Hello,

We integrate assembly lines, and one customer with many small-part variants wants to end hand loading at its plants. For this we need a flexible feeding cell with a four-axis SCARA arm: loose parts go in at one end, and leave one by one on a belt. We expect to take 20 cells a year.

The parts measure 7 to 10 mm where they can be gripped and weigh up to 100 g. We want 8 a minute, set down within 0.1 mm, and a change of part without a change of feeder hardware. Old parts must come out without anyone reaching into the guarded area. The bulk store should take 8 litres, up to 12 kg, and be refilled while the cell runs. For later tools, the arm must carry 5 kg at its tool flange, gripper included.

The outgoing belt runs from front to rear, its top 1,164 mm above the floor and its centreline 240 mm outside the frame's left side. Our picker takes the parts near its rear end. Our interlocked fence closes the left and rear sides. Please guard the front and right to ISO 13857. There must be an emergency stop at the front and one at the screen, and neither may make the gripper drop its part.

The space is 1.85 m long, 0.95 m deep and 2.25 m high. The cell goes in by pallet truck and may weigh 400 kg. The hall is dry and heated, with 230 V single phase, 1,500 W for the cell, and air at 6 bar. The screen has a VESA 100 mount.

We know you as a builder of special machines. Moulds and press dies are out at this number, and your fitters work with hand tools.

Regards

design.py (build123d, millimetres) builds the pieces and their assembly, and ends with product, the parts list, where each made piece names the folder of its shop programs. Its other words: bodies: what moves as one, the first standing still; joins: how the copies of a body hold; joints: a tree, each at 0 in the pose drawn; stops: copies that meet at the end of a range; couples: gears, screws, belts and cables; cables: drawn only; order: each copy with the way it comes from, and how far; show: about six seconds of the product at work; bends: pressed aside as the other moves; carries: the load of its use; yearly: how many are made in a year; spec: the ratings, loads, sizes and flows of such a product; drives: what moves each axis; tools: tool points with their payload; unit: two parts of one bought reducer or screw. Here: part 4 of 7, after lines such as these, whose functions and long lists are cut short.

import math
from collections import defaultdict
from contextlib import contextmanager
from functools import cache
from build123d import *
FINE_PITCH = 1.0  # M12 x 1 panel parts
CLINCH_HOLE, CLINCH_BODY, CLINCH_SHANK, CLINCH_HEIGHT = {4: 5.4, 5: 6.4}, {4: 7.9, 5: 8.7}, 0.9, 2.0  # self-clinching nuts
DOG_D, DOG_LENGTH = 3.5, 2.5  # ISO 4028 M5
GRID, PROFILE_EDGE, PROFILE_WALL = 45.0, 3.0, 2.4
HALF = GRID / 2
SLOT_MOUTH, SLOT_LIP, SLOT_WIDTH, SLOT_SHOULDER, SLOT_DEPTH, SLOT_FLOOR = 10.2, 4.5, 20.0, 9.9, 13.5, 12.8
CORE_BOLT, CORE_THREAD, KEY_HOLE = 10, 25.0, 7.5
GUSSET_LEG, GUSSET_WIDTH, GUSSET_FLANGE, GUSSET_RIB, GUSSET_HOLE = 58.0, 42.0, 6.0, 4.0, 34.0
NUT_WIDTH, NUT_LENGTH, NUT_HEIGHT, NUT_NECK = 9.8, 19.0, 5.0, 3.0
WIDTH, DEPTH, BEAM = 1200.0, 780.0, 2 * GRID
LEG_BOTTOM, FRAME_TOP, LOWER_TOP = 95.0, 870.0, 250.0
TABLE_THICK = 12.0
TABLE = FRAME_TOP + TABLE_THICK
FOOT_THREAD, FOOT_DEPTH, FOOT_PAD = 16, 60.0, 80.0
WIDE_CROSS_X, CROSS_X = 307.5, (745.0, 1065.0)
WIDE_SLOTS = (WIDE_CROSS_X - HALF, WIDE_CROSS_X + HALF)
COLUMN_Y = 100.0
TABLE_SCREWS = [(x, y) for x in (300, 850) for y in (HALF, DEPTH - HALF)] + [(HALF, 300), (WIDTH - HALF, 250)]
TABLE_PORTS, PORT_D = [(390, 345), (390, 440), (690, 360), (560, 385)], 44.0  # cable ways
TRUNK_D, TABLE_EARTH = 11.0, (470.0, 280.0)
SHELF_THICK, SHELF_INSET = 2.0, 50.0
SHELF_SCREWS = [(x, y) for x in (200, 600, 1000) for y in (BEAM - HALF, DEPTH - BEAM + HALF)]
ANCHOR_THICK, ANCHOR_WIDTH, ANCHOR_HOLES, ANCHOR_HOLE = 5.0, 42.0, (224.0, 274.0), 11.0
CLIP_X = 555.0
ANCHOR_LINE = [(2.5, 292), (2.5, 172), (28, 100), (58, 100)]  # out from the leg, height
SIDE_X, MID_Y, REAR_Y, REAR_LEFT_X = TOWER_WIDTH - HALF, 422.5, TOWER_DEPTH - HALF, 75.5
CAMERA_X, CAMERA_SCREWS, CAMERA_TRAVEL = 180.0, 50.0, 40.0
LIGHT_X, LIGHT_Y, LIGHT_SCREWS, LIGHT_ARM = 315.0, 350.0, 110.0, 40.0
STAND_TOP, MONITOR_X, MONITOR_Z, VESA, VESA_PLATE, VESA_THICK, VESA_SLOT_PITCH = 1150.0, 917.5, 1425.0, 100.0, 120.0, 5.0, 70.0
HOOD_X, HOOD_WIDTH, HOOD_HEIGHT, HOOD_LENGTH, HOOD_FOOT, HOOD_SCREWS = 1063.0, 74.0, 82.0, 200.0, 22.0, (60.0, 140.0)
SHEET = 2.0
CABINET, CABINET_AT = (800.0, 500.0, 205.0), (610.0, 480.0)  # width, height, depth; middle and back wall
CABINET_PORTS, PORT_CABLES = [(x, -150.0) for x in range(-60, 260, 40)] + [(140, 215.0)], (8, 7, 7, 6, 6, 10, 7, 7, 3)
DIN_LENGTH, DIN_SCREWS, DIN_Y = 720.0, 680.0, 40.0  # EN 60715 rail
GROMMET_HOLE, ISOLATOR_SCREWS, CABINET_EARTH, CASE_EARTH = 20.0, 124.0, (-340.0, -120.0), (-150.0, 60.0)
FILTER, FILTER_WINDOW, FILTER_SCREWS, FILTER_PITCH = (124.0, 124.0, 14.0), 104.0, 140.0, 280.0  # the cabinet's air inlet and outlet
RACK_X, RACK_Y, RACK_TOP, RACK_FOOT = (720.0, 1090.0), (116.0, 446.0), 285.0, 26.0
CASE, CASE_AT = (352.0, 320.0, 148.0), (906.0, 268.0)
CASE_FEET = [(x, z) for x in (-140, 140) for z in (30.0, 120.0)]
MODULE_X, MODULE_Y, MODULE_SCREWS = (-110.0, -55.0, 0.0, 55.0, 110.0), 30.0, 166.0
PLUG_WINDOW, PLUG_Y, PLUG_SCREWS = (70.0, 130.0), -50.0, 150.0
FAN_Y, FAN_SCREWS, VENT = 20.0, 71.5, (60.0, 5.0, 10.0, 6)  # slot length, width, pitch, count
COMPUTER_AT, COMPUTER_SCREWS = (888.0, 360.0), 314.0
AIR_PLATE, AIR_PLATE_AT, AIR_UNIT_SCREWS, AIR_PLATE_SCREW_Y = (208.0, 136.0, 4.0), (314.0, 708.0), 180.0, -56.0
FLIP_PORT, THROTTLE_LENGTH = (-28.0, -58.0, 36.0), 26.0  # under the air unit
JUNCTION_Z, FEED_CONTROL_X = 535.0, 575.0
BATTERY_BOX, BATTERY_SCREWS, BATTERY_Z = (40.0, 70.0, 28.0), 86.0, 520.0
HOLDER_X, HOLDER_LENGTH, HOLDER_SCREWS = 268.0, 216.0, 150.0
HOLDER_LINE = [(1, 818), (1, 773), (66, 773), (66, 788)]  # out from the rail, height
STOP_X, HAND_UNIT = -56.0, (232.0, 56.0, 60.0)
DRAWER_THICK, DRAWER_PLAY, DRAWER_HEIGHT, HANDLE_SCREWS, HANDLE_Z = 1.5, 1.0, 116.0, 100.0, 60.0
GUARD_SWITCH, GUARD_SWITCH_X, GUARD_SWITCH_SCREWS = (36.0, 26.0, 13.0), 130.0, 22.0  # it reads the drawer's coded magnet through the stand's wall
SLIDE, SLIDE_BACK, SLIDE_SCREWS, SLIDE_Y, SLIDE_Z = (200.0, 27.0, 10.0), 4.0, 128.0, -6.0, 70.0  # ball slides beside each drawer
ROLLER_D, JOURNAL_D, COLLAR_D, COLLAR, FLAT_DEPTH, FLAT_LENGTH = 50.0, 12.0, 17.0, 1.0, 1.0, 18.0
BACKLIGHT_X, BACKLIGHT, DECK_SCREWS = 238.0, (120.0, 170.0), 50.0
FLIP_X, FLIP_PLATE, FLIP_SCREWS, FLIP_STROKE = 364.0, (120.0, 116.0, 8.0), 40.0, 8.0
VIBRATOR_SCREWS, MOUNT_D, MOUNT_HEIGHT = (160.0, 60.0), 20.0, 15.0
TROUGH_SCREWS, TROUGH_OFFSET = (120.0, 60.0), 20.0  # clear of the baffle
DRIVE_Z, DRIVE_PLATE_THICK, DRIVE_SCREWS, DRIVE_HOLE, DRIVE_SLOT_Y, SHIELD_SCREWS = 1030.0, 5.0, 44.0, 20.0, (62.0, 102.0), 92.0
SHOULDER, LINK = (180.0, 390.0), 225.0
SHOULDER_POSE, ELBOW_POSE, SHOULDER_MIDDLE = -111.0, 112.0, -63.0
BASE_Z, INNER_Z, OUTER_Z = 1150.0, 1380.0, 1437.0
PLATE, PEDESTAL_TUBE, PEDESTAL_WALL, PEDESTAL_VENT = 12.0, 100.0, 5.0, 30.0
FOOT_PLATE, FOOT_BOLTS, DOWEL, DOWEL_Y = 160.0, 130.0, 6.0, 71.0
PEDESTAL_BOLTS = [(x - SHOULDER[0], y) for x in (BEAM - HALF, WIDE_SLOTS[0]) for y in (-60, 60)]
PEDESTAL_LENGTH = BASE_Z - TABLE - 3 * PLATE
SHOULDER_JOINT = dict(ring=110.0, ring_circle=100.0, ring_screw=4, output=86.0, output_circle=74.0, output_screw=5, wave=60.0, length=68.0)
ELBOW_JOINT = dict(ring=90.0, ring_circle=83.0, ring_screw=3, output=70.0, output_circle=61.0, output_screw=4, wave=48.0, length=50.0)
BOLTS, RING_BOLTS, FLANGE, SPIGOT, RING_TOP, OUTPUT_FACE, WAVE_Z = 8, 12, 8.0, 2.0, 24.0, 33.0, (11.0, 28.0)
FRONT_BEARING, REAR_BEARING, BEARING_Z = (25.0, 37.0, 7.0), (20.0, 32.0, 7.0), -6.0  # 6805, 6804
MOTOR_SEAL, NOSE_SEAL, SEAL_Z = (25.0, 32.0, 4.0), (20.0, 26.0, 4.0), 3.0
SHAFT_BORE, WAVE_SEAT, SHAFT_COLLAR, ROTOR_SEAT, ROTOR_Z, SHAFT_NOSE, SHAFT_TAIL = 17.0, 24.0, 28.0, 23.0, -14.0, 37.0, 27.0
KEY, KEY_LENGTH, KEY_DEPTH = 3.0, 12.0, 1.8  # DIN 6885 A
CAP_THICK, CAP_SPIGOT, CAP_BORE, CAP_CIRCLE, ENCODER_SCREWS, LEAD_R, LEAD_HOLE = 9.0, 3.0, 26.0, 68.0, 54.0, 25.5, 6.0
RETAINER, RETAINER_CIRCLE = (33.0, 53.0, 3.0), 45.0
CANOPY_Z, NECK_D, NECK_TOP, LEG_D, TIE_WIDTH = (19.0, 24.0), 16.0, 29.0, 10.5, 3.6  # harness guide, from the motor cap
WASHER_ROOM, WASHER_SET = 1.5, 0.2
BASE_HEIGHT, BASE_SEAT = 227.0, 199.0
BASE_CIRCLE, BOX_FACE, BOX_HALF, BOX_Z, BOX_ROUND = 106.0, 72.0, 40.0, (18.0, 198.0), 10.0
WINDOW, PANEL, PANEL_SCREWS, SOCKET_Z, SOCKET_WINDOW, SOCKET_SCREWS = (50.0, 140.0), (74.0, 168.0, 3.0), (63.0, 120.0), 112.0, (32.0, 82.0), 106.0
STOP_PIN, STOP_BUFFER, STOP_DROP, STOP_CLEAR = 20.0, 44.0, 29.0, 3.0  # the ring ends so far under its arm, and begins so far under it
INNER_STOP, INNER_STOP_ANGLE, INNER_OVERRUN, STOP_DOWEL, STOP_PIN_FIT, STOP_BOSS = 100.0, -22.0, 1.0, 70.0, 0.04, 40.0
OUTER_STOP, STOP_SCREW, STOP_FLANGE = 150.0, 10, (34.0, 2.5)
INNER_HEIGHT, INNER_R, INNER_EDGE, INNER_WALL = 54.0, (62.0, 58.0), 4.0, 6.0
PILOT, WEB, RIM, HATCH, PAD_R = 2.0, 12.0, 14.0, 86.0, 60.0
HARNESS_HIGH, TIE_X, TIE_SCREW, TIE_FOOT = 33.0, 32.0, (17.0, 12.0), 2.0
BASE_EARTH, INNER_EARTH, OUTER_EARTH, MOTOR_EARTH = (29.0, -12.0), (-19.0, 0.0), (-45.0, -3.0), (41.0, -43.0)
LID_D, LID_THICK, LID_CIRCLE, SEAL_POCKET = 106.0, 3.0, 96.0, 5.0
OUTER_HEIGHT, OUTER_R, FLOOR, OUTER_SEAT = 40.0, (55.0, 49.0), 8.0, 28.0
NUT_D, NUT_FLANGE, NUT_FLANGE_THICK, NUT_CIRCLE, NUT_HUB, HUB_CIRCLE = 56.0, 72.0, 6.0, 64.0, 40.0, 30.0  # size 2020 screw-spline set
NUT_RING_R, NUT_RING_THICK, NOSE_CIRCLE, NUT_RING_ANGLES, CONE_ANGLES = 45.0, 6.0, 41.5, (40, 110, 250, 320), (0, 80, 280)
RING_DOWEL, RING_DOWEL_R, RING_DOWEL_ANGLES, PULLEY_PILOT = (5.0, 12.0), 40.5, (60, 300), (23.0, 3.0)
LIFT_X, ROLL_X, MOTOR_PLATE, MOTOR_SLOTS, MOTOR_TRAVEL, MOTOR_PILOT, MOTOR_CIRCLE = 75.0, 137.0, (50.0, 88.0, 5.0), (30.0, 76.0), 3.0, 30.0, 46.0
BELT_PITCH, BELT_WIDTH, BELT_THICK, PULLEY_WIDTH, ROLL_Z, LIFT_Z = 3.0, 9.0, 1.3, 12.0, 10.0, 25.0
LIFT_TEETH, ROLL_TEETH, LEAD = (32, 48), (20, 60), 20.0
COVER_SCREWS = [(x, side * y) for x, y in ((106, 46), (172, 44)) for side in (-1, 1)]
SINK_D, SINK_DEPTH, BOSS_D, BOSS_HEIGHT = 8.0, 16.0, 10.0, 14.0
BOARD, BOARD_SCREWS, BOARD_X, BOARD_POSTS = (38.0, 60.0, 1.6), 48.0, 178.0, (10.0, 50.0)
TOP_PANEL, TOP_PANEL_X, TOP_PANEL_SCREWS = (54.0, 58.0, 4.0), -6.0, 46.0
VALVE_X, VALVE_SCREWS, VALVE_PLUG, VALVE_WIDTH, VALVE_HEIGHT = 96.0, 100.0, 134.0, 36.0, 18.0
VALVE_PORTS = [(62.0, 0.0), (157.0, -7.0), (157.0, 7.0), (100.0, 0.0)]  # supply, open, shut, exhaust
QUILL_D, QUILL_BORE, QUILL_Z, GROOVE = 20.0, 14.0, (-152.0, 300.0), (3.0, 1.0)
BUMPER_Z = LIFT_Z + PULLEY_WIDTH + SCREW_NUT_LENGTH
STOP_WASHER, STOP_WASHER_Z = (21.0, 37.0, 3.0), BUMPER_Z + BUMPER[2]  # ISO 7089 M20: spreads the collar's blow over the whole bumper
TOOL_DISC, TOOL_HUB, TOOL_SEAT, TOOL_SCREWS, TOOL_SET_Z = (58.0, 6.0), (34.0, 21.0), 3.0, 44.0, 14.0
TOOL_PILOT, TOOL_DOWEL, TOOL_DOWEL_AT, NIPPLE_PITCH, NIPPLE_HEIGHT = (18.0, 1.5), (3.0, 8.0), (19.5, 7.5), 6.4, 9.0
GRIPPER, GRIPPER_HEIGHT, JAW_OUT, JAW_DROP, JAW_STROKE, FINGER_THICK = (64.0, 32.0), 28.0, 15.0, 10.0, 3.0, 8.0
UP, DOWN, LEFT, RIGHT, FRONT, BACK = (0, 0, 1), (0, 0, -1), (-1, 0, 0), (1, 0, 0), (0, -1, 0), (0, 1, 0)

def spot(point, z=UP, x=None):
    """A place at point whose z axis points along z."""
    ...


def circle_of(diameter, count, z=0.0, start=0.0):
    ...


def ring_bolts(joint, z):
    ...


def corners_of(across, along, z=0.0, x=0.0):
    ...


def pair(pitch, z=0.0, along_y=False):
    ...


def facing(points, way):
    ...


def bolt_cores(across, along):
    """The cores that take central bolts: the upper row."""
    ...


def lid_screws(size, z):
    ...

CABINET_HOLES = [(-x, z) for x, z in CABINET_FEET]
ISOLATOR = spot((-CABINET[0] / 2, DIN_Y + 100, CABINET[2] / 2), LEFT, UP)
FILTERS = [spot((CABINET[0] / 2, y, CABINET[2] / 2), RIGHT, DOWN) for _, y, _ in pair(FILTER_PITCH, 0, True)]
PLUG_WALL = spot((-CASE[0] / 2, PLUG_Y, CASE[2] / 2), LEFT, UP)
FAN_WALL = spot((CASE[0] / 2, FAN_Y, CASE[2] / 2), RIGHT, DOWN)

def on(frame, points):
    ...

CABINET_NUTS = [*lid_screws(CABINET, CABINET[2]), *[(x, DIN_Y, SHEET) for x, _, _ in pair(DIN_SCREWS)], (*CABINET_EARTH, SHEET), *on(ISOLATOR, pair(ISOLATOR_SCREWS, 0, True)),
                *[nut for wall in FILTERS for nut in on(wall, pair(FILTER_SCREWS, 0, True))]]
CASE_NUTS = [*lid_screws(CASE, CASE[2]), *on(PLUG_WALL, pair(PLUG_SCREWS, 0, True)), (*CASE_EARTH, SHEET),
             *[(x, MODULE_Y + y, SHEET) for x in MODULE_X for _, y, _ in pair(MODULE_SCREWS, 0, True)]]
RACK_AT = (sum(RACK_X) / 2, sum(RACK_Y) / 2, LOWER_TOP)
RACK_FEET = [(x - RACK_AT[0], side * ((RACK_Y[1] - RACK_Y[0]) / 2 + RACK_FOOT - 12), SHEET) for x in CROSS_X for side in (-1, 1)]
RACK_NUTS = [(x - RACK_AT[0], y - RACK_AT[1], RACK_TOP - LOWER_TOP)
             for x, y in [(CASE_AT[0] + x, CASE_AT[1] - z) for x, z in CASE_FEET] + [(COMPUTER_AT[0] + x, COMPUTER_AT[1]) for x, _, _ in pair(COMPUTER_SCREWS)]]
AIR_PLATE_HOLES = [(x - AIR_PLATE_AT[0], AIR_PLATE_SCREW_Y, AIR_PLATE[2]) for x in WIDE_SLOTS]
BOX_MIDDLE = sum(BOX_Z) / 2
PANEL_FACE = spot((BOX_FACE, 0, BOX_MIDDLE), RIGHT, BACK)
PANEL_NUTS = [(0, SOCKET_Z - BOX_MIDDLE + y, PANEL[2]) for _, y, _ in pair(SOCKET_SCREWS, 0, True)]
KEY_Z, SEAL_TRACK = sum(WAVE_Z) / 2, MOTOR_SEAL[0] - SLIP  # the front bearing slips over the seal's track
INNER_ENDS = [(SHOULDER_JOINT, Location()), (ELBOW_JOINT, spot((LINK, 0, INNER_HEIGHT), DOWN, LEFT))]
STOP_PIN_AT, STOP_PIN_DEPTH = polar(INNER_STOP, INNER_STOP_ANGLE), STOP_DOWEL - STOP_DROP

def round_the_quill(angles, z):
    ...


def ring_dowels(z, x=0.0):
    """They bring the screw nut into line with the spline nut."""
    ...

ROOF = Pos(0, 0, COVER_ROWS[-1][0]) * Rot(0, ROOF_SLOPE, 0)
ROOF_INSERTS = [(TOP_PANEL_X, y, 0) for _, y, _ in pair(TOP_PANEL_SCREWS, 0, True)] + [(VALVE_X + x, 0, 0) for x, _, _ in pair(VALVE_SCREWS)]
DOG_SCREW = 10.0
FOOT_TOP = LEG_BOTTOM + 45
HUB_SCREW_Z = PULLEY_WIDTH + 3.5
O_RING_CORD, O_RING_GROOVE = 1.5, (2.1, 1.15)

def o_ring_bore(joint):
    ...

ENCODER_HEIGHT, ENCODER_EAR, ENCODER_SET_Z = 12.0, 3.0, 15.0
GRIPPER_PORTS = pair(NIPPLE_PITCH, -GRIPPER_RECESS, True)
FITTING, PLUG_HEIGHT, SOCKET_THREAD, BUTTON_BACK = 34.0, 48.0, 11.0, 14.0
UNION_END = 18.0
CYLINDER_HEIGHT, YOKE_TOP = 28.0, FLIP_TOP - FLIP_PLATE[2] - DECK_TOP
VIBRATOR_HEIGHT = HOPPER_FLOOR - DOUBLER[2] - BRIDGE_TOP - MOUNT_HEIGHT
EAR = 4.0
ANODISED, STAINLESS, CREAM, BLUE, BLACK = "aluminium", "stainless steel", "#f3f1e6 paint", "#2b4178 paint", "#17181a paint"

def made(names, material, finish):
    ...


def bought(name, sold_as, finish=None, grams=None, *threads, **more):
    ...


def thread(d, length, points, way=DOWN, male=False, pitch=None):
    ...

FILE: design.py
made("Feeder sole, Long stand, Short stand, Long drawer, Short drawer, Front wall, Rear wall, Feeder deck, Feeder bed, Return chute, Roller guard, Hopper bridge, "
     "Guard sill, Pull bar, Nut plate, Take up plate, Hopper, Front cheek, Rear cheek, Hopper gate, Slider bed, Bearing retainer, Controller rack, Shoulder tube, Elbow tube", "stainless steel 304", STAINLESS)
made("Hopper end", "stainless steel 304", "#35588f paint")
made("Sign", "aluminium 5052-H32", "#2c3a8e paint")
made("Supply hood", "steel DC01", "#35588f paint")
made("Shelf, Controller case, Controller lid, Hand unit holder", "steel DC01", BLACK)
made("Cabinet, Cabinet lid", "steel DC01", "#d4d9d8 paint")
made("Air plate, Top panel, Left guard", "aluminium 6061-T6", "#45484a paint")
made("Floor bracket, Pane bracket", "mild steel S235", "zinc steel")
made("Front pane, Side pane, Narrow pane, Feeder pane, Rear pane", "PC", "clear")
made("Pedestal foot, Pedestal tube, Pedestal head, Base plate", "mild steel S235", BLUE)
made("Base", "aluminium A356", BLUE)
made("Connector panel", "aluminium 6061-T6", BLUE)
made("Inner arm, Outer arm", "aluminium A356", CREAM)
made("Hatch lid", "aluminium 6061-T6", CREAM)

made("Arm cover, Nose cone", "PA12", CREAM)
made("Drive plate", "aluminium 6061-T6", "#45484a paint")
made("Belt shield", "PA12", "#2a2c2e paint")
made("Harness guide", "PA12", "white plastic")
made("Shoulder shaft, Elbow shaft", "steel C45", "steel")
made("Conveyor roller, Conveyor idler", "steel C45", "zinc steel")
made("Junction board", "FR4", "green plastic")
made("Hopper baffle", "stainless steel 304", STAINLESS)
made("Motor lantern", "aluminium 6061-T6", ANODISED)
made("Elbow stop pin", "steel C45", "zinc steel")
made("Finger", "aluminium 7075-T6", ANODISED)
made("Finger pad", "rubber NBR", "black rubber")
made("Hopper doubler", "stainless steel 304", STAINLESS)

for size in (5, 6, 8):
    bought(f"Slot nut M{size}", f"hammer nut M{size} for 10 mm slot, with ridges that cut the anodising", "zinc steel", None,
           thread(size, NUT_HEIGHT + NUT_NECK, [(0, 0, NUT_NECK - SLOT_LIP)]), material="steel")
for size in CLINCH_HOLE:
    bought(f"Clinch nut M{size}", f"CLINCH M{size}")  # the hardened kind in stainless sheet
bought("Dog screw", "dog-point socket set screw DIN 915, 5 x 10, with locking patch", "blackened steel", None,
       thread(5, DOG_SCREW - DOG_LENGTH, [(0, 0, 0)], male=True), material="steel")
bought("Gusset", "die-cast profile gusset 58 x 58 x 42", "aluminium", 85)
for name, finish in (("End cap", "#4a4c50 plastic"), ("Pale end cap", "#c4c7c9 plastic")):  # the ribs on the pegs are left off
    bought(name, "profile end cap 45 x 45 with ribbed peg", finish, 8, material="PA6")
bought("Wide end cap", "profile end cap 45 x 90 with ribbed pegs", "#4a4c50 plastic", 16, material="PA6")
bought("Foot pad", "levelling foot D80 M16", "black plastic", 90)
bought("Foot stem", "levelling foot D80 M16", "zinc steel", 210, thread(FOOT_THREAD, FOOT_TOP - 30, [(0, 0, FOOT_TOP)], male=True))
bought("Lock nut", "ISO4035 M16")
bought("Pane washer", "large washer ISO 7093, 6.4 x 18 x 1.6", "zinc steel", material="steel")
bought("Cable clip", "quarter-turn cable tie clip for 10 mm slot", "#c4c7c9 plastic", 6, material="PA6")
bought("Dowel", "ISO2338 6x20")
bought("Ring dowel", "ISO2338 {:g}x{:g}".format(*RING_DOWEL))
bought("Tool dowel", "ISO2338 {:g}x{:g}".format(*TOOL_DOWEL))
bought("Relieved dowel", "relieved locating pin 6 x 20", "steel", material="steel")
bought("Insert", "INSERT M4x6")
bought("Catch magnet", "flanged pot magnet 20, holds 30 N", "zinc steel", 12)
bought("Catch striker", "flanged steel striker 20", "zinc steel", material="steel")
for name, length in zip(("Short standoff", "Long standoff"), BOARD_POSTS):
    bought(name, f"hex standoff M3 x {length:g} male-female", "brass", None, thread(3, 6, [(0, 0, 0)], male=True), thread(3, 7, [(0, 0, length)]), material="brass")
for size in sorted(set(PORT_CABLES)):
    bought(f"Cord grip {size}", f"strain-relief grommet 20 for {size} mm cable", "black rubber", 4, material="rubber")
bought("Wall grommet", "cable grommet 12 x 6", "black rubber", 1, material="rubber")
bought("Table grommet", "cable grommet 44 x 38", "black rubber", 10, material="rubber")
bought("Earth lug", "earth ring lug M4 with toothed lock washer", "zinc steel", material="steel")
bought("Ferrite", "snap-on ferrite sleeve for 11 mm cable", "#3446a0 plastic", 70)
bought("Cable tie", "cable tie 3.6 x 100 with screw mount", "black plastic", material="PA6")
bought("Neck tie", "cable tie 3.6 x 100", "black plastic", material="PA6")
bought("Tube bush", "flanged polyamide bush 13 x 14 x 6 with round mouth", "black plastic", material="PA6")
bought("Stator plug", "keyed three-pole plug and socket 250 V 9 A with panel clip", "black plastic", 4)
bought("Slide track", sold := "ball slide 27 x 10 x 200, 200 N a pair, runner comes out", "zinc steel", 110, thread(4, SLIDE_BACK, pair(SLIDE_SCREWS), UP))
bought("Slide runner", sold, "zinc steel", 60, thread(4, SLIDE[2] - SLIDE_BACK - 0.1, pair(SLIDE_SCREWS, SLIDE[2])))
bought("Rubber mount", "anti-vibration mount 20 x 15, 55 Shore A, M6 stud and M6 bush", "black rubber", 16,
       thread(6, 10, [(0, 0, MOUNT_HEIGHT + 10)], male=True), thread(6, 7, [(0, 0, 0)], UP))
bought("Shoulder stop pin", f"hardened dowel pin ISO 8734, {STOP_PIN:g} x {STOP_DOWEL:g}, with air flat", "steel", material="steel")
for axis, shore in (("Shoulder", 95), ("Elbow", 80)):
    bought(f"{axis} buffer", f"polyurethane spring ring 20 x 44 x 26, {shore} Shore A", "#c9ab8c plastic", 38, material="TPU")
bought("Handle", "bow handle 120, M5 bushes at 100", "#d0352c plastic", 45, thread(5, 12, pair(HANDLE_SCREWS), BACK))
bought("Flange bearing", sold := "flanged ball bearing unit KFL001", "zinc", 45)
bought("Flange bearing ring", sold, "steel", 20)
bought("Feeder belt", "translucent PU flat belt 176 x 1, endless: its finger splice is hot-pressed flush in place", "#eeeadb plastic", 380, material="TPU")
bought("Conveyor belt", "PU flat belt 110 x 1.5, endless: its finger splice is hot-pressed flush in place", "#26395c plastic", 260, material="TPU")
bought("Drive belt", "timing belt HTD 315-5M-9", "black rubber", 12, material="rubber")
bought("Drive pulley", "timing pulley HTD 5M, 20 teeth, bore 12", "aluminium", 30, thread(4, 6, [(JOURNAL_D, 0, HUB_SCREW_Z)], LEFT))
bought("Lift belt", "timing belt GT3 420-3M-9", "black rubber", 10, material="rubber")
bought("Roll belt", "timing belt GT3 300-3M-9", "black rubber", 7, material="rubber")
for axis, (small, large) in (("Lift", LIFT_TEETH), ("Roll", ROLL_TEETH)):
    bought(f"{axis} pinion", f"timing pulley GT3 3M, {small} teeth, bore 8, without flanges", "aluminium", 0.7 * small, thread(3, 4, [(8, 0, HUB_SCREW_Z)], LEFT))
    bought(f"{axis} pulley", f"timing pulley GT3 3M, {large} teeth, flange mounting", "aluminium", large)
    bought(f"{axis} motor", sold := {"Lift": "AC servo motor 200 V 100 W with 24 V brake and absolute encoder",
                                     "Roll": "AC servo motor 200 V 50 W with 5:1 planetary gearbox and absolute encoder"}[axis],
           "black paint", 700, thread(4, 9, circle_of(MOTOR_CIRCLE, 2, 0, -45)))
    bought(f"{axis} motor shaft", sold, "steel", 26)
for axis, joint, size, watts, grams in (("Shoulder", SHOULDER_JOINT, 25, 400, (620, 560, 200, 640, 210)), ("Elbow", ELBOW_JOINT, 20, 200, (390, 340, 110, 390, 120))):
    sold = f"strain wave reducer size {size}, 50:1, with crossed-roller bearing"
    bought(f"{axis} flexspline", sold, "steel", grams[0])
    bought(f"{axis} circular spline", sold, "steel", grams[1], thread(joint["output_screw"], 12, circle_of(joint["output_circle"], BOLTS, OUTPUT_FACE, 22.5)))
    bought(f"{axis} wave generator", sold, "steel", grams[2])
    bought(f"{axis} stator", sold := f"frameless AC servo motor 60 mm, 200 V {watts} W", "copper", grams[3])
    bought(f"{axis} rotor", sold, "blackened steel", grams[4])
    bought(f"{axis} O ring", f"ORING {o_ring_bore(joint):g}x{O_RING_CORD}", material="rubber NBR")
for name, number in (("Front", 6805), ("Rear", 6804)):
    bought(f"{name} bearing outer", f"BEARING {number}")
    bought(f"{name} bearing inner", f"BEARING {number}")
bought("Wave washer", "wave spring washer for a 32 mm bearing seat, 3 high when free, 50 N fitted", "blackened steel", material="spring steel", flexible=True)
bought("Bumper", "polyurethane bumper ring 21 x 32 x 8", "black rubber", 4, material="rubber")
bought("Stop washer", "ISO7089 M20")
bought("Motor seal", "shaft seal 25 x 32 x 4 NBR", "black rubber", 4, material="rubber NBR")
bought("Nose seal", "shaft seal 20 x 26 x 4 NBR", "black rubber", 3, material="rubber NBR")
bought("Key", "parallel key DIN 6885 A 3 x 3 x 12", "steel", 1)
bought("Encoder", "hollow-shaft multiturn absolute encoder 20 bit, 5 V", "black plastic", 30)
bought("Encoder hub", "hollow-shaft multiturn absolute encoder 20 bit, 5 V", "steel", 25, thread(3, 3.5, [(13.5, 0, ENCODER_SET_Z)], LEFT))
SCREW_SET, SPLINE_SET = "ball screw spline shaft 20 x 20 lead, hollow, ends cross-drilled, with rotary nut", "rotary ball spline nut 20"
bought("Quill", SCREW_SET, "chrome", 540)
bought("Screw nut housing", SCREW_SET, "steel", 280)
bought("Screw nut", SCREW_SET, "steel", 260, thread(3, 10, circle_of(HUB_CIRCLE, 4, 0, 45), UP))
bought("Spline nut housing", SPLINE_SET, "steel", 300)
bought("Spline nut", SPLINE_SET, "steel", 330, thread(3, 10, circle_of(HUB_CIRCLE, 4, 0, 45), UP))
bought("Gripper", sold := "parallel gripper with cross-roller guides, for 90 mm fingers and 5 N m a jaw; flat air cylinder, oval piston equal to bore 16, with rack and pinion, 3 mm a jaw, 6 bar",
       "aluminium", 190, thread(3, 9, pair(TOOL_SCREWS)), thread(3, 4, GRIPPER_PORTS))
bought("Hose nipple", "barbed fitting M3 for 4 mm hose", "brass", 1, thread(3, 3, [(0, 0, 0)], male=True))
bought("Gripper jaw", sold, "steel", 34, thread(3, 8, [(JAW_OUT, 0, -JAW_DROP / 2)], LEFT))
bought("Base socket", sold := "keyed modular heavy-duty connector 16 A with air contact", "#5d7389 paint", 160)
bought("Base plug", sold, "#5d7389 paint", 260)
bought("Valve block", "5/2 double-solenoid valve 24 V 1 W on its manifold with non-return valve", "white plastic", 150,
       thread(5, 6, [(x - VALVE_X, y, VALVE_HEIGHT) for x, y in VALVE_PORTS]), thread(8, 7, [(VALVE_PLUG - VALVE_X, 0, VALVE_HEIGHT)], pitch=FINE_PITCH))
bought("Air fitting", "push-in fitting M5 for 4 mm hose, long", "brass", 8, thread(5, 4, [(0, 0, 0)], male=True))
bought("Air union", "bulkhead push-in union M12 for 4 mm hose", "#4a4c50 plastic", 14, thread(12, UNION_END, [(0, 0, 0)], male=True, pitch=FINE_PITCH))
bought("Silencer", "exhaust throttle with silencer M5", "#4a4c50 plastic", 8, thread(5, 4, [(0, 0, 0)], male=True))
bought("Valve plug", "keyed round plug M8", "#c8566a plastic", 10, thread(8, 5, [(0, 0, 0)], male=True, pitch=FINE_PITCH))
bought("User plug", "keyed panel feed-through M12 with its outer plug", "#4a4c50 plastic", 30, thread(12, SOCKET_THREAD, [(0, 0, 0)], male=True, pitch=FINE_PITCH))
bought("Inner plug", "keyed angled round plug M12, 8 poles, 2 A", "#4a4c50 plastic", 12, thread(12, SOCKET_THREAD - TOP_PANEL[2] + 1, [(0, 0, 0)], pitch=FINE_PITCH))
bought("Brake button", sold := "push button M12, 24 V 2 A, with its keyed plug", "black plastic", 8, thread(12, 8, [(0, 0, 0)], male=True, pitch=FINE_PITCH))
bought("Button plug", sold, "black plastic", 2)
bought("Strap", "releasable cable tie 7.6 x 550", "white plastic", material="PA6")
bought("Feed motor", sold := "servo gearmotor 24 V 100 W, 10:1 planetary gearbox", "black paint", 1500)
bought("Feed motor hub", sold, "steel", 44)
bought("Feed coupling", "backlash-free Oldham coupling 33 x 36 with clamp hubs, bores 12 with flat, 9 N m, 2 mm offset", "aluminium", 70)
bought("Backlight", "red LED backlight 120 x 170, 24 V 8 W", "white plastic", 900, thread(4, 9, pair(DECK_SCREWS, 0, True), UP))
bought("Flip cylinder", sold := "guided short-stroke air cylinder 20 x 8, spring return, 6 bar", "aluminium", 300, thread(4, 9, pair(DECK_SCREWS, 0, True), UP))
bought("Flip yoke", sold, "steel", 130, thread(4, 6, pair(FLIP_SCREWS, YOKE_TOP)))
bought("Vibrator", sold := "electromagnetic linear vibrator 24 V 40 W on leaf springs, with countermass", "#2a2c2e paint", 5200, thread(6, 13, corners_of(*VIBRATOR_SCREWS), UP))
bought("Vibrator table", sold, "#2a2c2e paint", 1400, thread(6, 13, corners_of(*TROUGH_SCREWS, VIBRATOR_HEIGHT, TROUGH_OFFSET)))
bought("Worm box", sold := "DC motor 24 V 60 W with worm gearbox 40:1 and output flange", "#b0403a paint", 850, thread(5, 11, corners_of(DRIVE_SCREWS, DRIVE_SCREWS)))
bought("Conveyor motor", sold, "black paint", 1300)
bought("Worm box shaft", sold, "steel", 75)
bought("Camera", "machine vision camera 2 MP with 16 mm lens, power over Ethernet 4 W", "#4a4c50 paint", 380, thread(6, 11, pair(CAMERA_SCREWS)))
bought("Top light", "twin LED spot 24 V 10 W", "#3a3c40 paint", 320, thread(6, 11, pair(LIGHT_SCREWS)))
bought("Dimmer", "LED controller 24 V 1 A with knob", "#c9d3d8 plastic", 180)
bought("Reset box", "reset push-button station 24 V", "#2b4178 plastic", 200)
bought("Monitor", "17 inch touch monitor 12 V 25 W, VESA 100", "#232726 plastic", 4600, thread(4, 10, corners_of(VESA, VESA), UP))
bought("Monitor supply", "DC converter 24 V to 12 V 3 A", "black plastic", 350, thread(4, 9, [(0, y, 0) for y in HOOD_SCREWS]))
bought("Cable duct", "cable duct 60 x 55", "#858a86 plastic", 260, material="PVC")
bought("Sensor box", "M12 distributor box for the conveyor", "black plastic", 90)
bought("Part sensor", "miniature laser sensor 24 V with background suppression, 1 mm spot, range 20 to 150", "black plastic", 20)
bought("Battery box", "encoder battery box with two 3.6 V AA lithium thionyl cells, each with its Schottky diode and fuse", "black plastic", 90)
bought("Junction box", "terminal box 84 x 150 x 40", "#b9bfbf plastic", 350)
bought("Feeder controller", "feeder controller 24 V 16 A: servo, vibrator, valve and light outputs", "#7c7f80 paint", 1500)
bought("Air unit", "air service unit 6 bar: 8 mm inlet coupling, filter, regulator, gauge, 24 V dump valve and 3/2 valve", "#8d8f8c paint", 900, thread(5, 6, [FLIP_PORT], RIGHT))
bought("Flip throttle", "one-way flow control M5 for 6 mm hose, meter-in, lockable, to 120 l/min", "brass", 12, thread(5, 4, [(0, 0, 0)], male=True))
bought("Computer", "industrial vision PC 24 V 60 W", "#6d7392 paint", 8500)
bought("Servo amplifier", "servo amplifier 230 V 400 W, 2.8 A, 8.5 A peak, with dynamic braking and brake output", "#8d9296 paint", 900)
bought("Motion processor", "four-axis motion processor with safety inputs and 24 V I/O, 20 W", "#2f6b45 paint", 700)
bought("Plug panel", "connector panel with six keyed round plugs 16 A and a keyed M12 plug, 8 poles", "#c8cacb paint", 700)
bought("Fan", "fan 80 x 25, 24 V 2 W", "black plastic", 80, thread(4, 25, corners_of(FAN_SCREWS, FAN_SCREWS, 25)))
bought("Filter grille", "cabinet vent grille 124 x 124 with filter mat", "#d4d9d8 plastic", 90)
bought("Isolator", "lockable enclosed main switch 230 V 16 A with mains inlet", "#d9b514 plastic", 350)
bought("Top hat rail", "DIN rail 35 x 7.5", "zinc steel", 240)
# On the rail: place along it; width, height, depth; grams; what it is
RAIL_DEVICES = {
    "Breaker": ([-290], (36, 86, 76), 240, "two-pole circuit breaker 230 V 10 A, rail clip"),
    "Contactor": ([-230, -170], (45, 80, 92), 380, "four-pole contactor 230 V 25 A with an NC mirror contact, 24 V coil, rail clip"),
    "Safety relay": ([-110], (23, 100, 120), 200, "two-channel safety relay 24 V with three safety contacts and a feedback input, rail clip"),
    "Power supply": ([-25], (110, 124, 126), 1900, "power supply 230 V to 24 V 40 A, rail clip"),
    "Conveyor drive": ([65], (45, 110, 100), 300, "motor controller 24 V 10 A with run and reverse inputs and a fault output, rail clip"),
    "Terminal block": ([170], (140, 60, 56), 320, "two-tier terminal block 40 way with 16 mm2 feed terminals, earth terminals and fuses of 20, 10, 4, 3, 3 and 1 A, rail clip"),
}
for name, (_, _, grams, sold) in RAIL_DEVICES.items():
    bought(name, sold, "#b9bfbf plastic", grams)
bought("Hand unit", sold := "hand unit with two-channel emergency stop button 24 V", "white plastic", 260)
bought("Stop housing", sold, "#e6b31e plastic", 90)
bought("Stop button", sold, "#e0302c plastic", 25)
bought("Stop station", sold := "enclosed two-channel emergency stop button 24 V", "#e6b31e plastic", 150)
bought("Station button", sold, "#e0302c plastic", 25)
bought("Drawer switch", "coded magnetic safety switch 24 V, two channels, sure on at 5 mm and off at 15", "#b0403a plastic", 40, thread(3, 9, pair(GUARD_SWITCH_SCREWS), UP))
bought("Drawer magnet", "flanged coded magnet 20", "#b0403a plastic", 10)

# ================================================================ places, bodies and order of assembly
places, bodies, joins, order = defaultdict(list), defaultdict(list, frame=[]), [], []
open_steps = [order]
SCREW_STANDARDS = {"Cap": "ISO4762", "Button": "ISO7380", "Countersunk": "ISO10642", "Set": "ISO4026"}


def heading(place, way=UP):
    """A direction of that place, in the cell."""
    return [round(v, 6) for v in (place * Pos(*way)).position - place.position]


def point(place, at=(0, 0, 0)):
    return [round(v, 4) for v in (place * Pos(*at)).position]


def put(name, *spots, body="frame", way=UP, travel=80, together=False, **how):
    """Copies that come in one step, from the direction way of their own frame; together: with the step before."""
    copies = [f"{name}-{len(places[name]) + k + 1}" for k in range(len(spots))]
    places[name] += spots
    bodies[body] += copies
    if together:
        open_steps[-1][-1]["put"] += copies
    else:
        open_steps[-1].append({"put": list(copies), **(how if "in_place" in how or "path" in how else {"from": heading(spots[0], way), "travel": travel, **how})})
    return copies[0] if len(copies) == 1 else copies


@contextmanager
def group(name, way=UP, travel=100, **how):
    """What is put inside is built aside, and then comes in as one."""
    open_steps.append([])
    yield
    steps = open_steps.pop()
    first = next(k for k, step in enumerate(steps) if "put" in step)
    steps[first] = {"put": steps[first]["put"]}
    name = f"{name} {sum(map(len, places.values()))}"
    open_steps[-1] += [{"group": name, "steps": steps}, {"put": ["@" + name], **(how or {"from": list(way), "travel": travel})}]


def join(kind, first, *others):
    joins.extend([first, other, kind] for other in others)


def screws(kind, d, length, frame, points, body="frame", **how):
    """The feeder shakes the whole cell, so every screw is locked."""
    name = f"{kind} screw M{d}x{length}"
    bought(name, f"{SCREW_STANDARDS[kind]} M{d}x{length} with locking patch", "blackened steel" if kind == "Set" else "zinc steel")
    return put(name, *on(frame, points), body=body, **(how or {"travel": length + 24}))


def with_nuts(name, place, d, thick, holes, body="frame", way=UP, travel=80, lips=0):
    """A sheet piece with a clinch nut behind each of those holes; lips: so many of the first lie under the lips of a case."""
    with group(name.lower(), heading(place, way), travel):
        sheet = put(name, place, body=body)
        for k, hole in enumerate(on(place, holes)):
            how = {"path": [heading(place, move) for move in ((0, 0, -15), (0, -math.copysign(60, holes[k][1]), 0), (0, 0, 60))]} if k < lips else {"travel": 30}
            join("press", sheet, put(f"Clinch nut M{d}", hole * spot((0, 0, -thick), DOWN), body=body, **how))
    return sheet


def earth_lug(place, length, body="frame"):
    """On a screw of its own; gives the place."""
    put("Earth lug", place, body=body, travel=60)
    screws("Button", 4, length, place, [(0, 0, 1.5)], body, travel=60)
    return place


def dog_screws(place, z):
    """Their points enter the quill's cross hole, and their shoulders clamp the quill."""
    for way in (FRONT, BACK):
        put("Dog screw", place * spot((0, way[1] * (QUILL_D / 2 - 0.01 + DOG_SCREW - DOG_LENGTH), z), way), body="quill", travel=20)


def quarter_turn(name, place, *onward):
    how = {"path": [heading(place, (0, 0, 20)), *onward]} if onward else {"travel": 20}
    return put(name, place, turn={"at": point(place), "axis": heading(place), "angle": 90}, **how)


def slot_nuts(d, normal, slot, points):
    for p in points:
        quarter_turn(f"Slot nut M{d}", spot(p, normal, slot))


def lifted(points, way, by):
    return [spot(Vector(p) + Vector(way) * by, way) for p in points]


def central_bolts(place, length, across=1, along=1, ends=(0, 1)):
    """Their heads stand off the bar's ends, to slide into the slots of its neighbours."""
    for end in ends:
        screws("Button", CORE_BOLT, 25, place, [spot((x, y, length + SLOT_LIP if end else -SLOT_LIP), UP if end else DOWN) for x, y in bolt_cores(across, along)])


def bolted_bar(name, place, length, way=UP, travel=80, **sizes):
    with group(name.lower(), way, travel):
        put(name, place)
        central_bolts(place, length, **sizes)


def gusset(corner, first, second, on_table=False):
    """Its legs run from the corner along first and second; on the table, the first is screwed into the plate."""
    place = spot(corner, second, first)
    if not on_table:
        slot_nuts(8, second, first, [point(place, (GUSSET_HOLE, 0, 0))])
    slot_nuts(8, first, second, [point(place, (0, 0, GUSSET_HOLE))])
    put("Gusset", place, way=(0.707, 0, 0.707), travel=12)
    for head, way in (((GUSSET_HOLE, 0, GUSSET_FLANGE), UP), ((GUSSET_FLANGE, 0, GUSSET_HOLE), RIGHT)):
        screws("Cap", 8, 16, place, [spot(head, way)], path=[heading(place, [20 * v for v in way]), heading(place, (36, 0, 36))])


def on_slot(name, place, pitch):
    """A unit with two lugs on the slot that runs along its y."""
    slot_nuts(5, heading(place), heading(place, BACK), [point(place, p) for p in pair(pitch, 0, True)])
    put(name, place, travel=20)
    screws("Cap", 5, 16, place, pair(pitch, EAR, True))


def on_sheet(name, place, pitch, travel=40, length=8):
    put(name, place, travel=travel)
    screws("Button", 4, length, place, pair(pitch, EAR, True))


CELL = Location()
LEGS = [(x, y) for x in (GRID, WIDTH - GRID) for y in (GRID, DEPTH - GRID)]


def deck(top, cross_x, travel, shelf=False, column=False):
    """Two long rails with their cross members slide down the legs; the side rails follow."""
    rails = [spot((BEAM, y, top - GRID), RIGHT, BACK) for y in (GRID, DEPTH - GRID)]
    with group("deck", UP, travel):
        put("Long rail", *rails)
        bolted_bar("Wide cross member", spot((WIDE_CROSS_X, BEAM, top - HALF), BACK, LEFT), DEPTH - 2 * BEAM, LEFT, 300, across=2)
        for x in cross_x:
            bolted_bar("Cross member", spot((x, BEAM, top - HALF), BACK, LEFT), DEPTH - 2 * BEAM, RIGHT, WIDTH - x)
        for rail in rails:
            central_bolts(rail, WIDTH - 2 * BEAM, 2, 2)
        if shelf:
            holes = [(x, y, top - BEAM) for x, y in SHELF_SCREWS]
            slot_nuts(5, DOWN, RIGHT, holes)
            put("Shelf", Pos(0, 0, top - BEAM - SHELF_THICK), way=DOWN)
            screws("Button", 5, 12, CELL, lifted(holes, DOWN, SHELF_THICK))
        if column:
            put("Service column", Pos(WIDE_CROSS_X, COLUMN_Y + HALF, LOWER_TOP), way=DOWN)
            gusset((WIDE_SLOTS[1], COLUMN_Y + GRID, top - GRID), BACK, DOWN)
    for x in (GRID, WIDTH - GRID):
        bolted_bar("Side rail", spot((x, BEAM, top - GRID), BACK, LEFT), DEPTH - 2 * BEAM, UP, travel, across=2, along=2)


def corner_gussets(z, way):
    for x, inward in ((BEAM, RIGHT), (WIDTH - BEAM, LEFT)):
        for y in (HALF, DEPTH - HALF):
            gusset((x, y, z), inward, way)


# ---------------------------------------------------------------- base frame
for x, y in LEGS:
    with group("leg"):
        put("Leg", Pos(x, y, LEG_BOTTOM))
        with group("foot", DOWN, 60):
            put("Foot stem", Pos(x, y, 0))
            put("Foot pad", Pos(x, y, 0), together=True)
            put("Lock nut", Pos(x, y, LEG_BOTTOM - 8), travel=70)
deck(LOWER_TOP, CROSS_X, 800, shelf=True)
corner_gussets(LOWER_TOP - BEAM, DOWN)
corner_gussets(LOWER_TOP, UP)
for x, y, out in ((HALF, 0, FRONT), (WIDTH - HALF, 0, FRONT), (WIDTH, HALF, RIGHT), (WIDTH, DEPTH - HALF, RIGHT)):
    slot_nuts(8, out, UP, holes := [(x, y, z) for z in ANCHOR_HOLES])
    put("Floor bracket", spot((x, y, ANCHOR_LINE[-1][1]), UP, out), way=RIGHT)
    screws("Cap", 8, 16, CELL, lifted(holes, out, ANCHOR_THICK))
join("clamp", quarter_turn("Cable clip", spot((CLIP_X, 0, LOWER_TOP - HALF), FRONT, RIGHT)), "Long rail-1")

# ---------------------------------------------------------------- controls under the table
IN_CABINET = spot((*CABINET_AT, LOWER_TOP + CABINET[1] / 2), BACK, LEFT)
ON_RAIL = IN_CABINET * Pos(0, DIN_Y, SHEET)
slot_nuts(5, UP, BACK, holes := [point(IN_CABINET, (x, -CABINET[1] / 2, z)) for x, z in CABINET_HOLES])
with group("cabinet", UP, 650):
    with_nuts("Cabinet", IN_CABINET, 4, SHEET, CABINET_NUTS, lips=6)
    for port, size in zip(CABINET_PORTS, PORT_CABLES):
        put(f"Cord grip {size}", IN_CABINET * Pos(*port), travel=20)
    with group("rail", BACK, 220):
        put("Top hat rail", ON_RAIL)
        for name, (xs, _, _, _) in RAIL_DEVICES.items():
            for x in xs:
                join("clamp", put(name, ON_RAIL * Pos(x, 0, 0), way=RIGHT, travel=DIN_LENGTH / 2 + 100 - x), "Top hat rail-1")
    screws("Button", 4, 6, ON_RAIL, pair(DIN_SCREWS, 1))
    CABINET_LUG = earth_lug(IN_CABINET * Pos(*CABINET_EARTH, SHEET), 6)
    on_sheet("Isolator", IN_CABINET * ISOLATOR, ISOLATOR_SCREWS)
    for wall in FILTERS:
        on_sheet("Filter grille", IN_CABINET * wall, FILTER_SCREWS)
screws("Button", 5, 12, CELL, lifted(holes, UP, SHEET))
put("Cabinet lid", IN_CABINET * Pos(0, 0, CABINET[2]))
screws("Button", 4, 6, IN_CABINET, lid_screws(CABINET, CABINET[2] + SHEET))

IN_CASE = spot((*CASE_AT, RACK_TOP + CASE[1] / 2), FRONT, RIGHT)
slot_nuts(5, UP, BACK, [point(Pos(*RACK_AT), (x, y, 0)) for x, y, _ in RACK_FEET])
with_nuts("Controller rack", Pos(*RACK_AT), 4, SHEET, RACK_NUTS)
screws("Button", 5, 12, Pos(*RACK_AT), RACK_FEET)
on_sheet("Computer", spot((*COMPUTER_AT, RACK_TOP), UP, FRONT), COMPUTER_SCREWS, 600)
with group("controller", UP, 600):
    with_nuts("Controller case", IN_CASE, 4, SHEET, CASE_NUTS, lips=4)
    CASE_LUG = earth_lug(IN_CASE * Pos(*CASE_EARTH, SHEET) * Rot(0, 0, 180), 6)
    put("Fan", IN_CASE * FAN_WALL * Pos(0, 0, -SHEET - 25), path=[heading(IN_CASE * FAN_WALL, (0, 0, -10)), heading(IN_CASE, (0, 0, 150))])
    screws("Button", 4, 10, IN_CASE * FAN_WALL, corners_of(FAN_SCREWS, FAN_SCREWS))
    on_sheet("Plug panel", IN_CASE * PLUG_WALL, PLUG_SCREWS)
    for x in MODULE_X:
        on_sheet("Motion processor" if x == MODULE_X[-1] else "Servo amplifier", IN_CASE * Pos(x, MODULE_Y, SHEET), MODULE_SCREWS, 160)
screws("Button", 4, 6, IN_CASE, [spot((x, SHEET - CASE[1] / 2, z), BACK) for x, z in CASE_FEET])
put("Controller lid", IN_CASE * Pos(0, 0, CASE[2]), travel=15)
screws("Button", 4, 6, IN_CASE, lid_screws(CASE, CASE[2] + SHEET))

deck(FRAME_TOP, CROSS_X[:1], 700, column=True)
corner_gussets(FRAME_TOP - BEAM, DOWN)
gusset((WIDE_SLOTS[0], COLUMN_Y + GRID, LOWER_TOP), BACK, UP)
AIR = spot((AIR_PLATE_AT[0], COLUMN_Y, AIR_PLATE_AT[1]), FRONT, RIGHT)
slot_nuts(5, FRONT, UP, [point(AIR, (x, y, 0)) for x, y, _ in AIR_PLATE_HOLES])
with_nuts("Air plate", AIR, 4, AIR_PLATE[2], pair(AIR_UNIT_SCREWS, AIR_PLATE[2]), travel=120)
screws("Button", 5, 16, AIR, AIR_PLATE_HOLES)
on_sheet("Air unit", AIR_UNIT := AIR * spot((0, 0, AIR_PLATE[2]), UP, BACK), AIR_UNIT_SCREWS, 120, 10)
put("Flip throttle", THROTTLE := AIR_UNIT * spot(FLIP_PORT, LEFT, UP), travel=20)
on_slot("Junction box", spot((WIDE_SLOTS[0], COLUMN_Y, JUNCTION_Z), FRONT, RIGHT), 166)
on_slot("Battery box", BATTERY := spot((WIDE_SLOTS[1], COLUMN_Y + GRID, BATTERY_Z), BACK, LEFT), BATTERY_SCREWS)
on_slot("Feeder controller", spot((FEED_CONTROL_X, BEAM - HALF, FRAME_TOP - BEAM), DOWN, BACK), 186)
HOLDER = Pos(HOLDER_X, 0, FRAME_TOP - BEAM + HALF)
slot_nuts(5, FRONT, RIGHT, holes := [point(HOLDER, p) for p in pair(HOLDER_SCREWS)])
put("Hand unit holder", HOLDER, way=FRONT)
screws("Button", 5, 12, CELL, lifted(holes, FRONT, SHEET))
HAND = Pos(HOLDER_X, -35, HOLDER_LINE[1][1] + SHEET / 2)
join("rests", put("Hand unit", HAND), "Hand unit holder-1")
put("Stop housing", HAND, together=True)
put("Stop button", HAND * Pos(STOP_X, 0, HAND_UNIT[2]), together=True)

# ---------------------------------------------------------------- table and pedestal
PEDESTAL = Pos(*SHOULDER, TABLE)
slot_nuts(8, UP, RIGHT, [(x, y, FRAME_TOP) for x, y in TABLE_SCREWS[:4]])
slot_nuts(8, UP, BACK, [(x, y, FRAME_TOP) for x, y in TABLE_SCREWS[4:]] + [point(PEDESTAL, (x, y, -TABLE_THICK)) for x, y in PEDESTAL_BOLTS])
with group("table"):
    put("Table plate", Pos(0, 0, FRAME_TOP))
    put("Table grommet", *[Pos(x, y, FRAME_TOP) for x, y in TABLE_PORTS], travel=30)
    TABLE_LUG = earth_lug(spot((*TABLE_EARTH, FRAME_TOP), DOWN, LEFT), 10)
    put("Middle post", Pos(SIDE_X, MID_Y, TABLE))
    put("Rear right post", Pos(SIDE_X, REAR_Y, TABLE))
    screws("Cap", CORE_BOLT, 30, CELL, facing([(SIDE_X, y, FRAME_TOP) for y in (MID_Y, REAR_Y)], DOWN))
screws("Countersunk", 8, 25, CELL, [(x, y, TABLE) for x, y in TABLE_SCREWS])
with group("pedestal"):
    put("Pedestal foot", PEDESTAL)
    join("weld", put("Pedestal tube", PEDESTAL * Pos(0, 0, PLATE)), "Pedestal foot-1")  # MAG fillets
    join("weld", put("Pedestal head", PEDESTAL * Pos(0, 0, PLATE + PEDESTAL_LENGTH)), "Pedestal tube-1")
    for name, kind, place in zip(("Dowel", "Relieved dowel"), ("press", "glue"), on(PEDESTAL, pair(2 * DOWEL_Y, PLATE + PEDESTAL_LENGTH + 2, True))):
        join(kind, "Pedestal head-1", put(name, place, travel=20))  # the relieved one is turned into line and set in retaining compound
screws("Cap", 8, 35, PEDESTAL, [(x, y, PLATE) for x, y in PEDESTAL_BOLTS])

# ---------------------------------------------------------------- arm
BASE = Pos(*SHOULDER, BASE_Z)
INNER = Pos(*SHOULDER, INNER_Z) * Rot(0, 0, SHOULDER_POSE)
OUTER = INNER * Pos(LINK, 0, OUTER_Z - INNER_Z) * Rot(0, 0, ELBOW_POSE)
QUILL = OUTER * Pos(LINK, 0, 0)
COVER = OUTER * Pos(0, 0, OUTER_HEIGHT)
SHOULDER_AXIS, ELBOW_AXIS = BASE * Pos(0, 0, BASE_SEAT), OUTER * spot((0, 0, OUTER_SEAT), DOWN, LEFT)
SHOULDER_END, ELBOW_END = (INNER * end for _, end in INNER_ENDS)


def bearing(name, place, carrier, rotor, way):
    outer = put(f"{name} bearing outer", place, body=carrier, way=way, travel=90)
    return outer, put(f"{name} bearing inner", place, body=rotor, together=True)

def cartridge(axis, joint, place, end, carrier):
    """Motor, encoder and reducer of a joint, built aside and screwed into the carrier; the output belongs to the inner arm."""
    rotor, rear, output = f"{axis.lower()} rotor", place * Pos(0, 0, -joint["length"]), end * Pos(0, 0, PILOT - OUTPUT_FACE)
    sunk = O_RING_GROOVE[1] - O_RING_CORD / 2
    with group(f"{axis.lower()} drive", heading(place), 130):
        housing = put(f"{axis} housing", place, body=carrier)
        with group("shaft", heading(place, DOWN), 130):
            shaft = put(f"{axis} shaft", place, body=rotor)
            outer, front = bearing("Front", place * Pos(0, 0, BEARING_Z), carrier, rotor, UP)
        join("press", housing, outer)
        put("Bearing retainer", retainer := place * spot((0, 0, BEARING_Z), DOWN, RIGHT), body=carrier, travel=110)
        screws("Button", 3, 8, retainer, circle_of(RETAINER_CIRCLE, 4, RETAINER[2], 45), carrier, travel=100)
        join("press", housing, put("Motor seal", place * Pos(0, 0, SEAL_Z), body=carrier, travel=45))
        join("glue", housing, put(f"{axis} stator", rear * Pos(0, 0, 6), body=carrier, way=DOWN, travel=100))
        join("glue", shaft, put(f"{axis} rotor", rear * Pos(0, 0, 8), body=rotor, way=DOWN, travel=100))
        join("press", shaft, front, bearing("Rear", seat := rear * Pos(0, 0, CAP_SPIGOT - REAR_BEARING[2]), carrier, rotor, DOWN)[1])
        with group("cap", heading(place, DOWN), 40):
            put("Motor cap", rear, body=carrier)
            put("Wave washer", seat * Pos(0, 0, -WASHER_ROOM), body=carrier, travel=15)
        screws("Cap", 3, 16, rear, facing(circle_of(CAP_CIRCLE, 4, -CAP_THICK, 45), DOWN), carrier)
        encoder = rear * spot((0, 0, -CAP_THICK), DOWN, RIGHT)
        put("Encoder", encoder, body=carrier, travel=30)
        put("Encoder hub", encoder, body=rotor, together=True)
        screws("Set", 3, 4, encoder, [spot((REAR_BEARING[0] / 2 + 4, 0, ENCODER_SET_Z), RIGHT)], rotor)
        guide = put("Harness guide", encoder, body=carrier, travel=30)
        screws("Cap", 3, 12, encoder, pair(ENCODER_SCREWS, 2 * ENCODER_EAR, True), carrier)
        join("clamp", put("Stator plug", encoder * Pos(LEAD_R, 0, 0), body=carrier, travel=30), guide)
        join("tie", put("Neck tie", encoder * Pos(0, 0, CANOPY_Z[1] + 0.5), body=carrier, in_place="tied"), guide)
        put("Key", place * spot((WAVE_SEAT / 2 - KEY_DEPTH, 0, KEY_Z), RIGHT, UP), body=rotor, travel=60)
        put(f"{axis} O ring", place * Pos(0, 0, FLANGE + sunk), body=carrier, travel=40)
        put(f"{axis} flexspline", place, body=carrier, travel=40)
        put(f"{axis} circular spline", output, body="inner arm", together=True)
        join("glue", shaft, put(f"{axis} wave generator", place, body=rotor, together=True))  # retaining compound beside the key
        put(f"{axis} O ring", output * Pos(0, 0, OUTPUT_FACE - sunk), body="inner arm", travel=20)
    screws("Cap", joint["ring_screw"], 35, place, ring_bolts(joint, RING_TOP), carrier)


def close_joint(axis, joint, end):
    """Through the inner arm's hatch: the output screws, the cable tube and its bush, the harness's tie, an earth lug and the lid."""
    screws("Cap", joint["output_screw"], 20, end, circle_of(joint["output_circle"], BOLTS, PILOT + WEB, 22.5), "inner arm", travel=70)
    web = end * Pos(0, 0, PILOT + WEB)
    join("glue", "Inner arm-1", tube := put(f"{axis} tube", web * spot((0, 0, 0), DOWN), body="inner arm", way=DOWN, travel=190))
    join("press", tube, put("Tube bush", web, body="inner arm", travel=50))
    put("Cable tie", web, body="inner arm", travel=45)
    screws("Button", 3, 8, web, [(*TIE_SCREW, TIE_FOOT)], "inner arm", travel=50)
    earth_lug(web * Pos(*INNER_EARTH) * Rot(0, 0, 180), 8, "inner arm")
    put("Hatch lid", end * Pos(0, 0, INNER_HEIGHT - LID_THICK), body="inner arm", travel=20)
    screws("Countersunk", 3, 10, end, circle_of(LID_CIRCLE, 4, INNER_HEIGHT, 45), "inner arm")


def stop_buffer(axis, under, pin, body):
    join("glue", pin, put(f"{axis} buffer", under * Pos(0, 0, STOP_CLEAR), body=body, travel=40))


def junction_board(place, name, length, body):
    put(name, *on(place, pair(BOARD_SCREWS, 0, True)), body=body, travel=15)
    put("Junction board", place * Pos(0, 0, length), body=body, travel=20)
    screws("Button", 3, 6, place, pair(BOARD_SCREWS, length + BOARD[2], True), body)
    return place * Pos(0, 0, length + BOARD[2])


def belt_motor(axis, x, pinion):
    """A motor on its slotted plate; its pinion has no flange, and goes down into the belt's loop."""
    plate, motor = OUTER * Pos(x, 0, OUTER_HEIGHT), OUTER * spot((x, 0, OUTER_HEIGHT + MOTOR_PLATE[2]), DOWN, RIGHT)
    turning = f"{axis.lower()} motor"
    with group(turning, UP, 60):
        put("Motor plate", plate, body="outer arm")
        put(f"{axis} motor", motor, body="outer arm", way=DOWN, travel=50)
        shaft = put(f"{axis} motor shaft", motor, body=turning, together=True)
        screws("Countersunk", 4, 12, plate, facing(circle_of(MOTOR_CIRCLE, 2, 0, 45), DOWN), "outer arm")
        wheel = put(f"{axis} pinion", pinion, body=turning, way=DOWN if heading(pinion)[2] > 0 else UP, travel=30)
        join("glue", shaft, wheel)  # retaining compound, beside the set screw on the flat
        screws("Set", 3, 4, pinion, [spot((4 - 8 / 12 + 4, 0, HUB_SCREW_Z), RIGHT)], turning)
    screws("Cap", 4, 16, plate, corners_of(*MOTOR_SLOTS, MOTOR_PLATE[2]), "outer arm")


SOCKET = BASE * PANEL_FACE * Pos(0, SOCKET_Z - BOX_MIDDLE, PANEL[2])
with group("base", UP, 40):
    put("Base plate", BASE * Pos(0, 0, -PLATE))
    BASE_BOARD = junction_board(BASE, "Short standoff", BOARD_POSTS[0], "frame")
    BASE_LUG = earth_lug(BASE * Pos(*BASE_EARTH), 8)
    put("Base", BASE)
    screws("Countersunk", 8, 25, BASE, facing(circle_of(BASE_CIRCLE, 6, -PLATE, 30), DOWN))
    cartridge("Shoulder", SHOULDER_JOINT, SHOULDER_AXIS, SHOULDER_END, "frame")
    with_nuts("Connector panel", BASE * PANEL_FACE, 4, PANEL[2], PANEL_NUTS, travel=30)
    screws("Button", 4, 10, BASE * PANEL_FACE, corners_of(*PANEL_SCREWS, PANEL[2]))
    on_sheet("Base socket", SOCKET, SOCKET_SCREWS, length=10)
    put("Base plug", SOCKET)
screws("Cap", 10, 25, BASE, corners_of(FOOT_BOLTS, FOOT_BOLTS))
with group("inner arm", UP, 40):
    put("Inner arm", INNER, body="inner arm")
    for end in (SHOULDER_END, ELBOW_END):
        join("press", "Inner arm-1", put("Nose seal", end * Pos(0, 0, PILOT), body="inner arm", way=DOWN, travel=15))
    under = INNER * spot(STOP_PIN_AT, DOWN)
    join("press", "Inner arm-1", pin := put("Shoulder stop pin", under * Pos(0, 0, -STOP_PIN_DEPTH), body="inner arm", travel=50))
    stop_buffer("Shoulder", under, pin, "inner arm")
close_joint("Shoulder", SHOULDER_JOINT, SHOULDER_END)

RING_TOP_Z = OUTER_HEIGHT + NUT_RING_THICK
with group("outer arm", UP, 260):
    put("Outer arm", OUTER, body="outer arm")
    cartridge("Elbow", ELBOW_JOINT, ELBOW_AXIS, ELBOW_END, "outer arm")
    pin = put("Elbow stop pin", under := OUTER * spot((OUTER_STOP, 0, 0), DOWN), body="outer arm", travel=30)
    screws("Countersunk", STOP_SCREW, 30, OUTER, [(OUTER_STOP, 0, FLOOR)], "outer arm", travel=70)
    stop_buffer("Elbow", under, pin, "outer arm")
    join("press", "Outer arm-1", *put("Ring dowel", *on(QUILL, ring_dowels(RING_TOP_Z - 0.5 - RING_DOWEL[1])), body="outer arm", travel=20))
    put("Spline nut housing", hanging := QUILL * spot((0, 0, 0), DOWN, RIGHT), body="outer arm", travel=30)
    put("Spline nut", hanging * Pos(0, 0, -ROLL_Z), body="spline nut", together=True)
    screws("Cap", 4, 12, hanging, circle_of(NUT_CIRCLE, 4, NUT_FLANGE_THICK, 45), "outer arm")
    with group("cone", DOWN):
        put("Nose cone", QUILL, body="outer arm")
        join("press", "Nose cone-1", *put("Insert", *on(OUTER, round_the_quill(CONE_ANGLES, 0)), body="outer arm", travel=10))
    screws("Cap", 4, 30, OUTER, round_the_quill(CONE_ANGLES, OUTER_HEIGHT - SINK_DEPTH), "outer arm")
    put("Roll pulley", QUILL * Pos(0, 0, ROLL_Z), body="spline nut", travel=40)
    screws("Cap", 3, 16, QUILL, circle_of(HUB_CIRCLE, 4, ROLL_Z + PULLEY_WIDTH - 3.5, 45), "spline nut")
    put("Roll belt", OUTER * Pos(ROLL_X, 0, ROLL_Z + PULLEY_WIDTH / 2), body="outer arm", in_place="threaded")  # slack, over the pulley's flange
    with group("quill", UP, 220):
        put("Quill", QUILL, body="quill")
        nut = put("Screw nut", QUILL * Pos(0, 0, LIFT_Z + PULLEY_WIDTH), body="screw nut", together=True)
        put("Screw nut housing", QUILL * Pos(0, 0, RING_TOP_Z), body="outer arm", together=True)
        bumper = put("Bumper", QUILL * Pos(0, 0, BUMPER_Z), body="screw nut", travel=230)
        join("glue", bumper, nut, put("Stop washer", QUILL * Pos(0, 0, STOP_WASHER_Z), body="screw nut", travel=230))
        put("Nut ring", QUILL * Pos(0, 0, OUTER_HEIGHT), body="outer arm", way=DOWN, travel=200)
        screws("Cap", 4, 12, QUILL, circle_of(NUT_CIRCLE, 4, RING_TOP_Z + NUT_FLANGE_THICK), "outer arm")
        put("Lift pulley", pulley := QUILL * spot((0, 0, LIFT_Z + PULLEY_WIDTH), DOWN, RIGHT), body="screw nut", travel=200)
        screws("Cap", 3, 16, pulley, circle_of(HUB_CIRCLE, 4, PULLEY_WIDTH - 3.5, 45), "screw nut")
        put("Lift belt", OUTER * Pos(LIFT_X, 0, LIFT_Z + PULLEY_WIDTH / 2), body="outer arm", in_place="threaded")
    screws("Cap", 4, 16, OUTER, round_the_quill(NUT_RING_ANGLES, RING_TOP_Z), "outer arm")
    belt_motor("Roll", ROLL_X, OUTER * Pos(ROLL_X, 0, ROLL_Z))
    belt_motor("Lift", LIFT_X, OUTER * spot((LIFT_X, 0, LIFT_Z + PULLEY_WIDTH), DOWN, RIGHT))
    OUTER_LUG = earth_lug(OUTER * Pos(*OUTER_EARTH, OUTER_HEIGHT) * Rot(0, 0, -15), 8, "outer arm")
    MOTOR_LUG = earth_lug(OUTER * Pos(*MOTOR_EARTH, OUTER_HEIGHT) * Rot(0, 0, 90), 8, "outer arm")
    ARM_BOARD = junction_board(OUTER * Pos(BOARD_X, 0, RING_TOP_Z), "Long standoff", BOARD_POSTS[1], "outer arm")
close_joint("Elbow", ELBOW_JOINT, ELBOW_END)

ON_ROOF = COVER * ROOF
with group("cover", UP, 280):
    put("Arm cover", COVER, body="outer arm")
    join("press", "Arm cover-1", *put("Insert", *on(COVER, facing([(x, y, 0) for x, y in COVER_SCREWS], DOWN)), body="outer arm", travel=10))
    join("press", "Arm cover-1", *put("Insert", *on(ON_ROOF, ROOF_INSERTS), body="outer arm", travel=10))
    put("Valve block", valve := ON_ROOF * Pos(VALVE_X, 0, 0), body="outer arm", travel=20)
    screws("Cap", 4, 20, valve, pair(VALVE_SCREWS, VALVE_HEIGHT - 4), "outer arm")
    put("Air fitting", *on(ON_ROOF, [(x, y, VALVE_HEIGHT) for x, y in VALVE_PORTS[:3]]), body="outer arm", travel=20)
    put("Silencer", ON_ROOF * Pos(*VALVE_PORTS[3], VALVE_HEIGHT), body="outer arm", travel=20)
    put("Valve plug", ON_ROOF * Pos(VALVE_PLUG, 0, VALVE_HEIGHT), body="outer arm", travel=20)
screws("Cap", 4, 30, OUTER, facing([(x, y, SINK_DEPTH) for x, y in COVER_SCREWS], DOWN), "outer arm", travel=60)
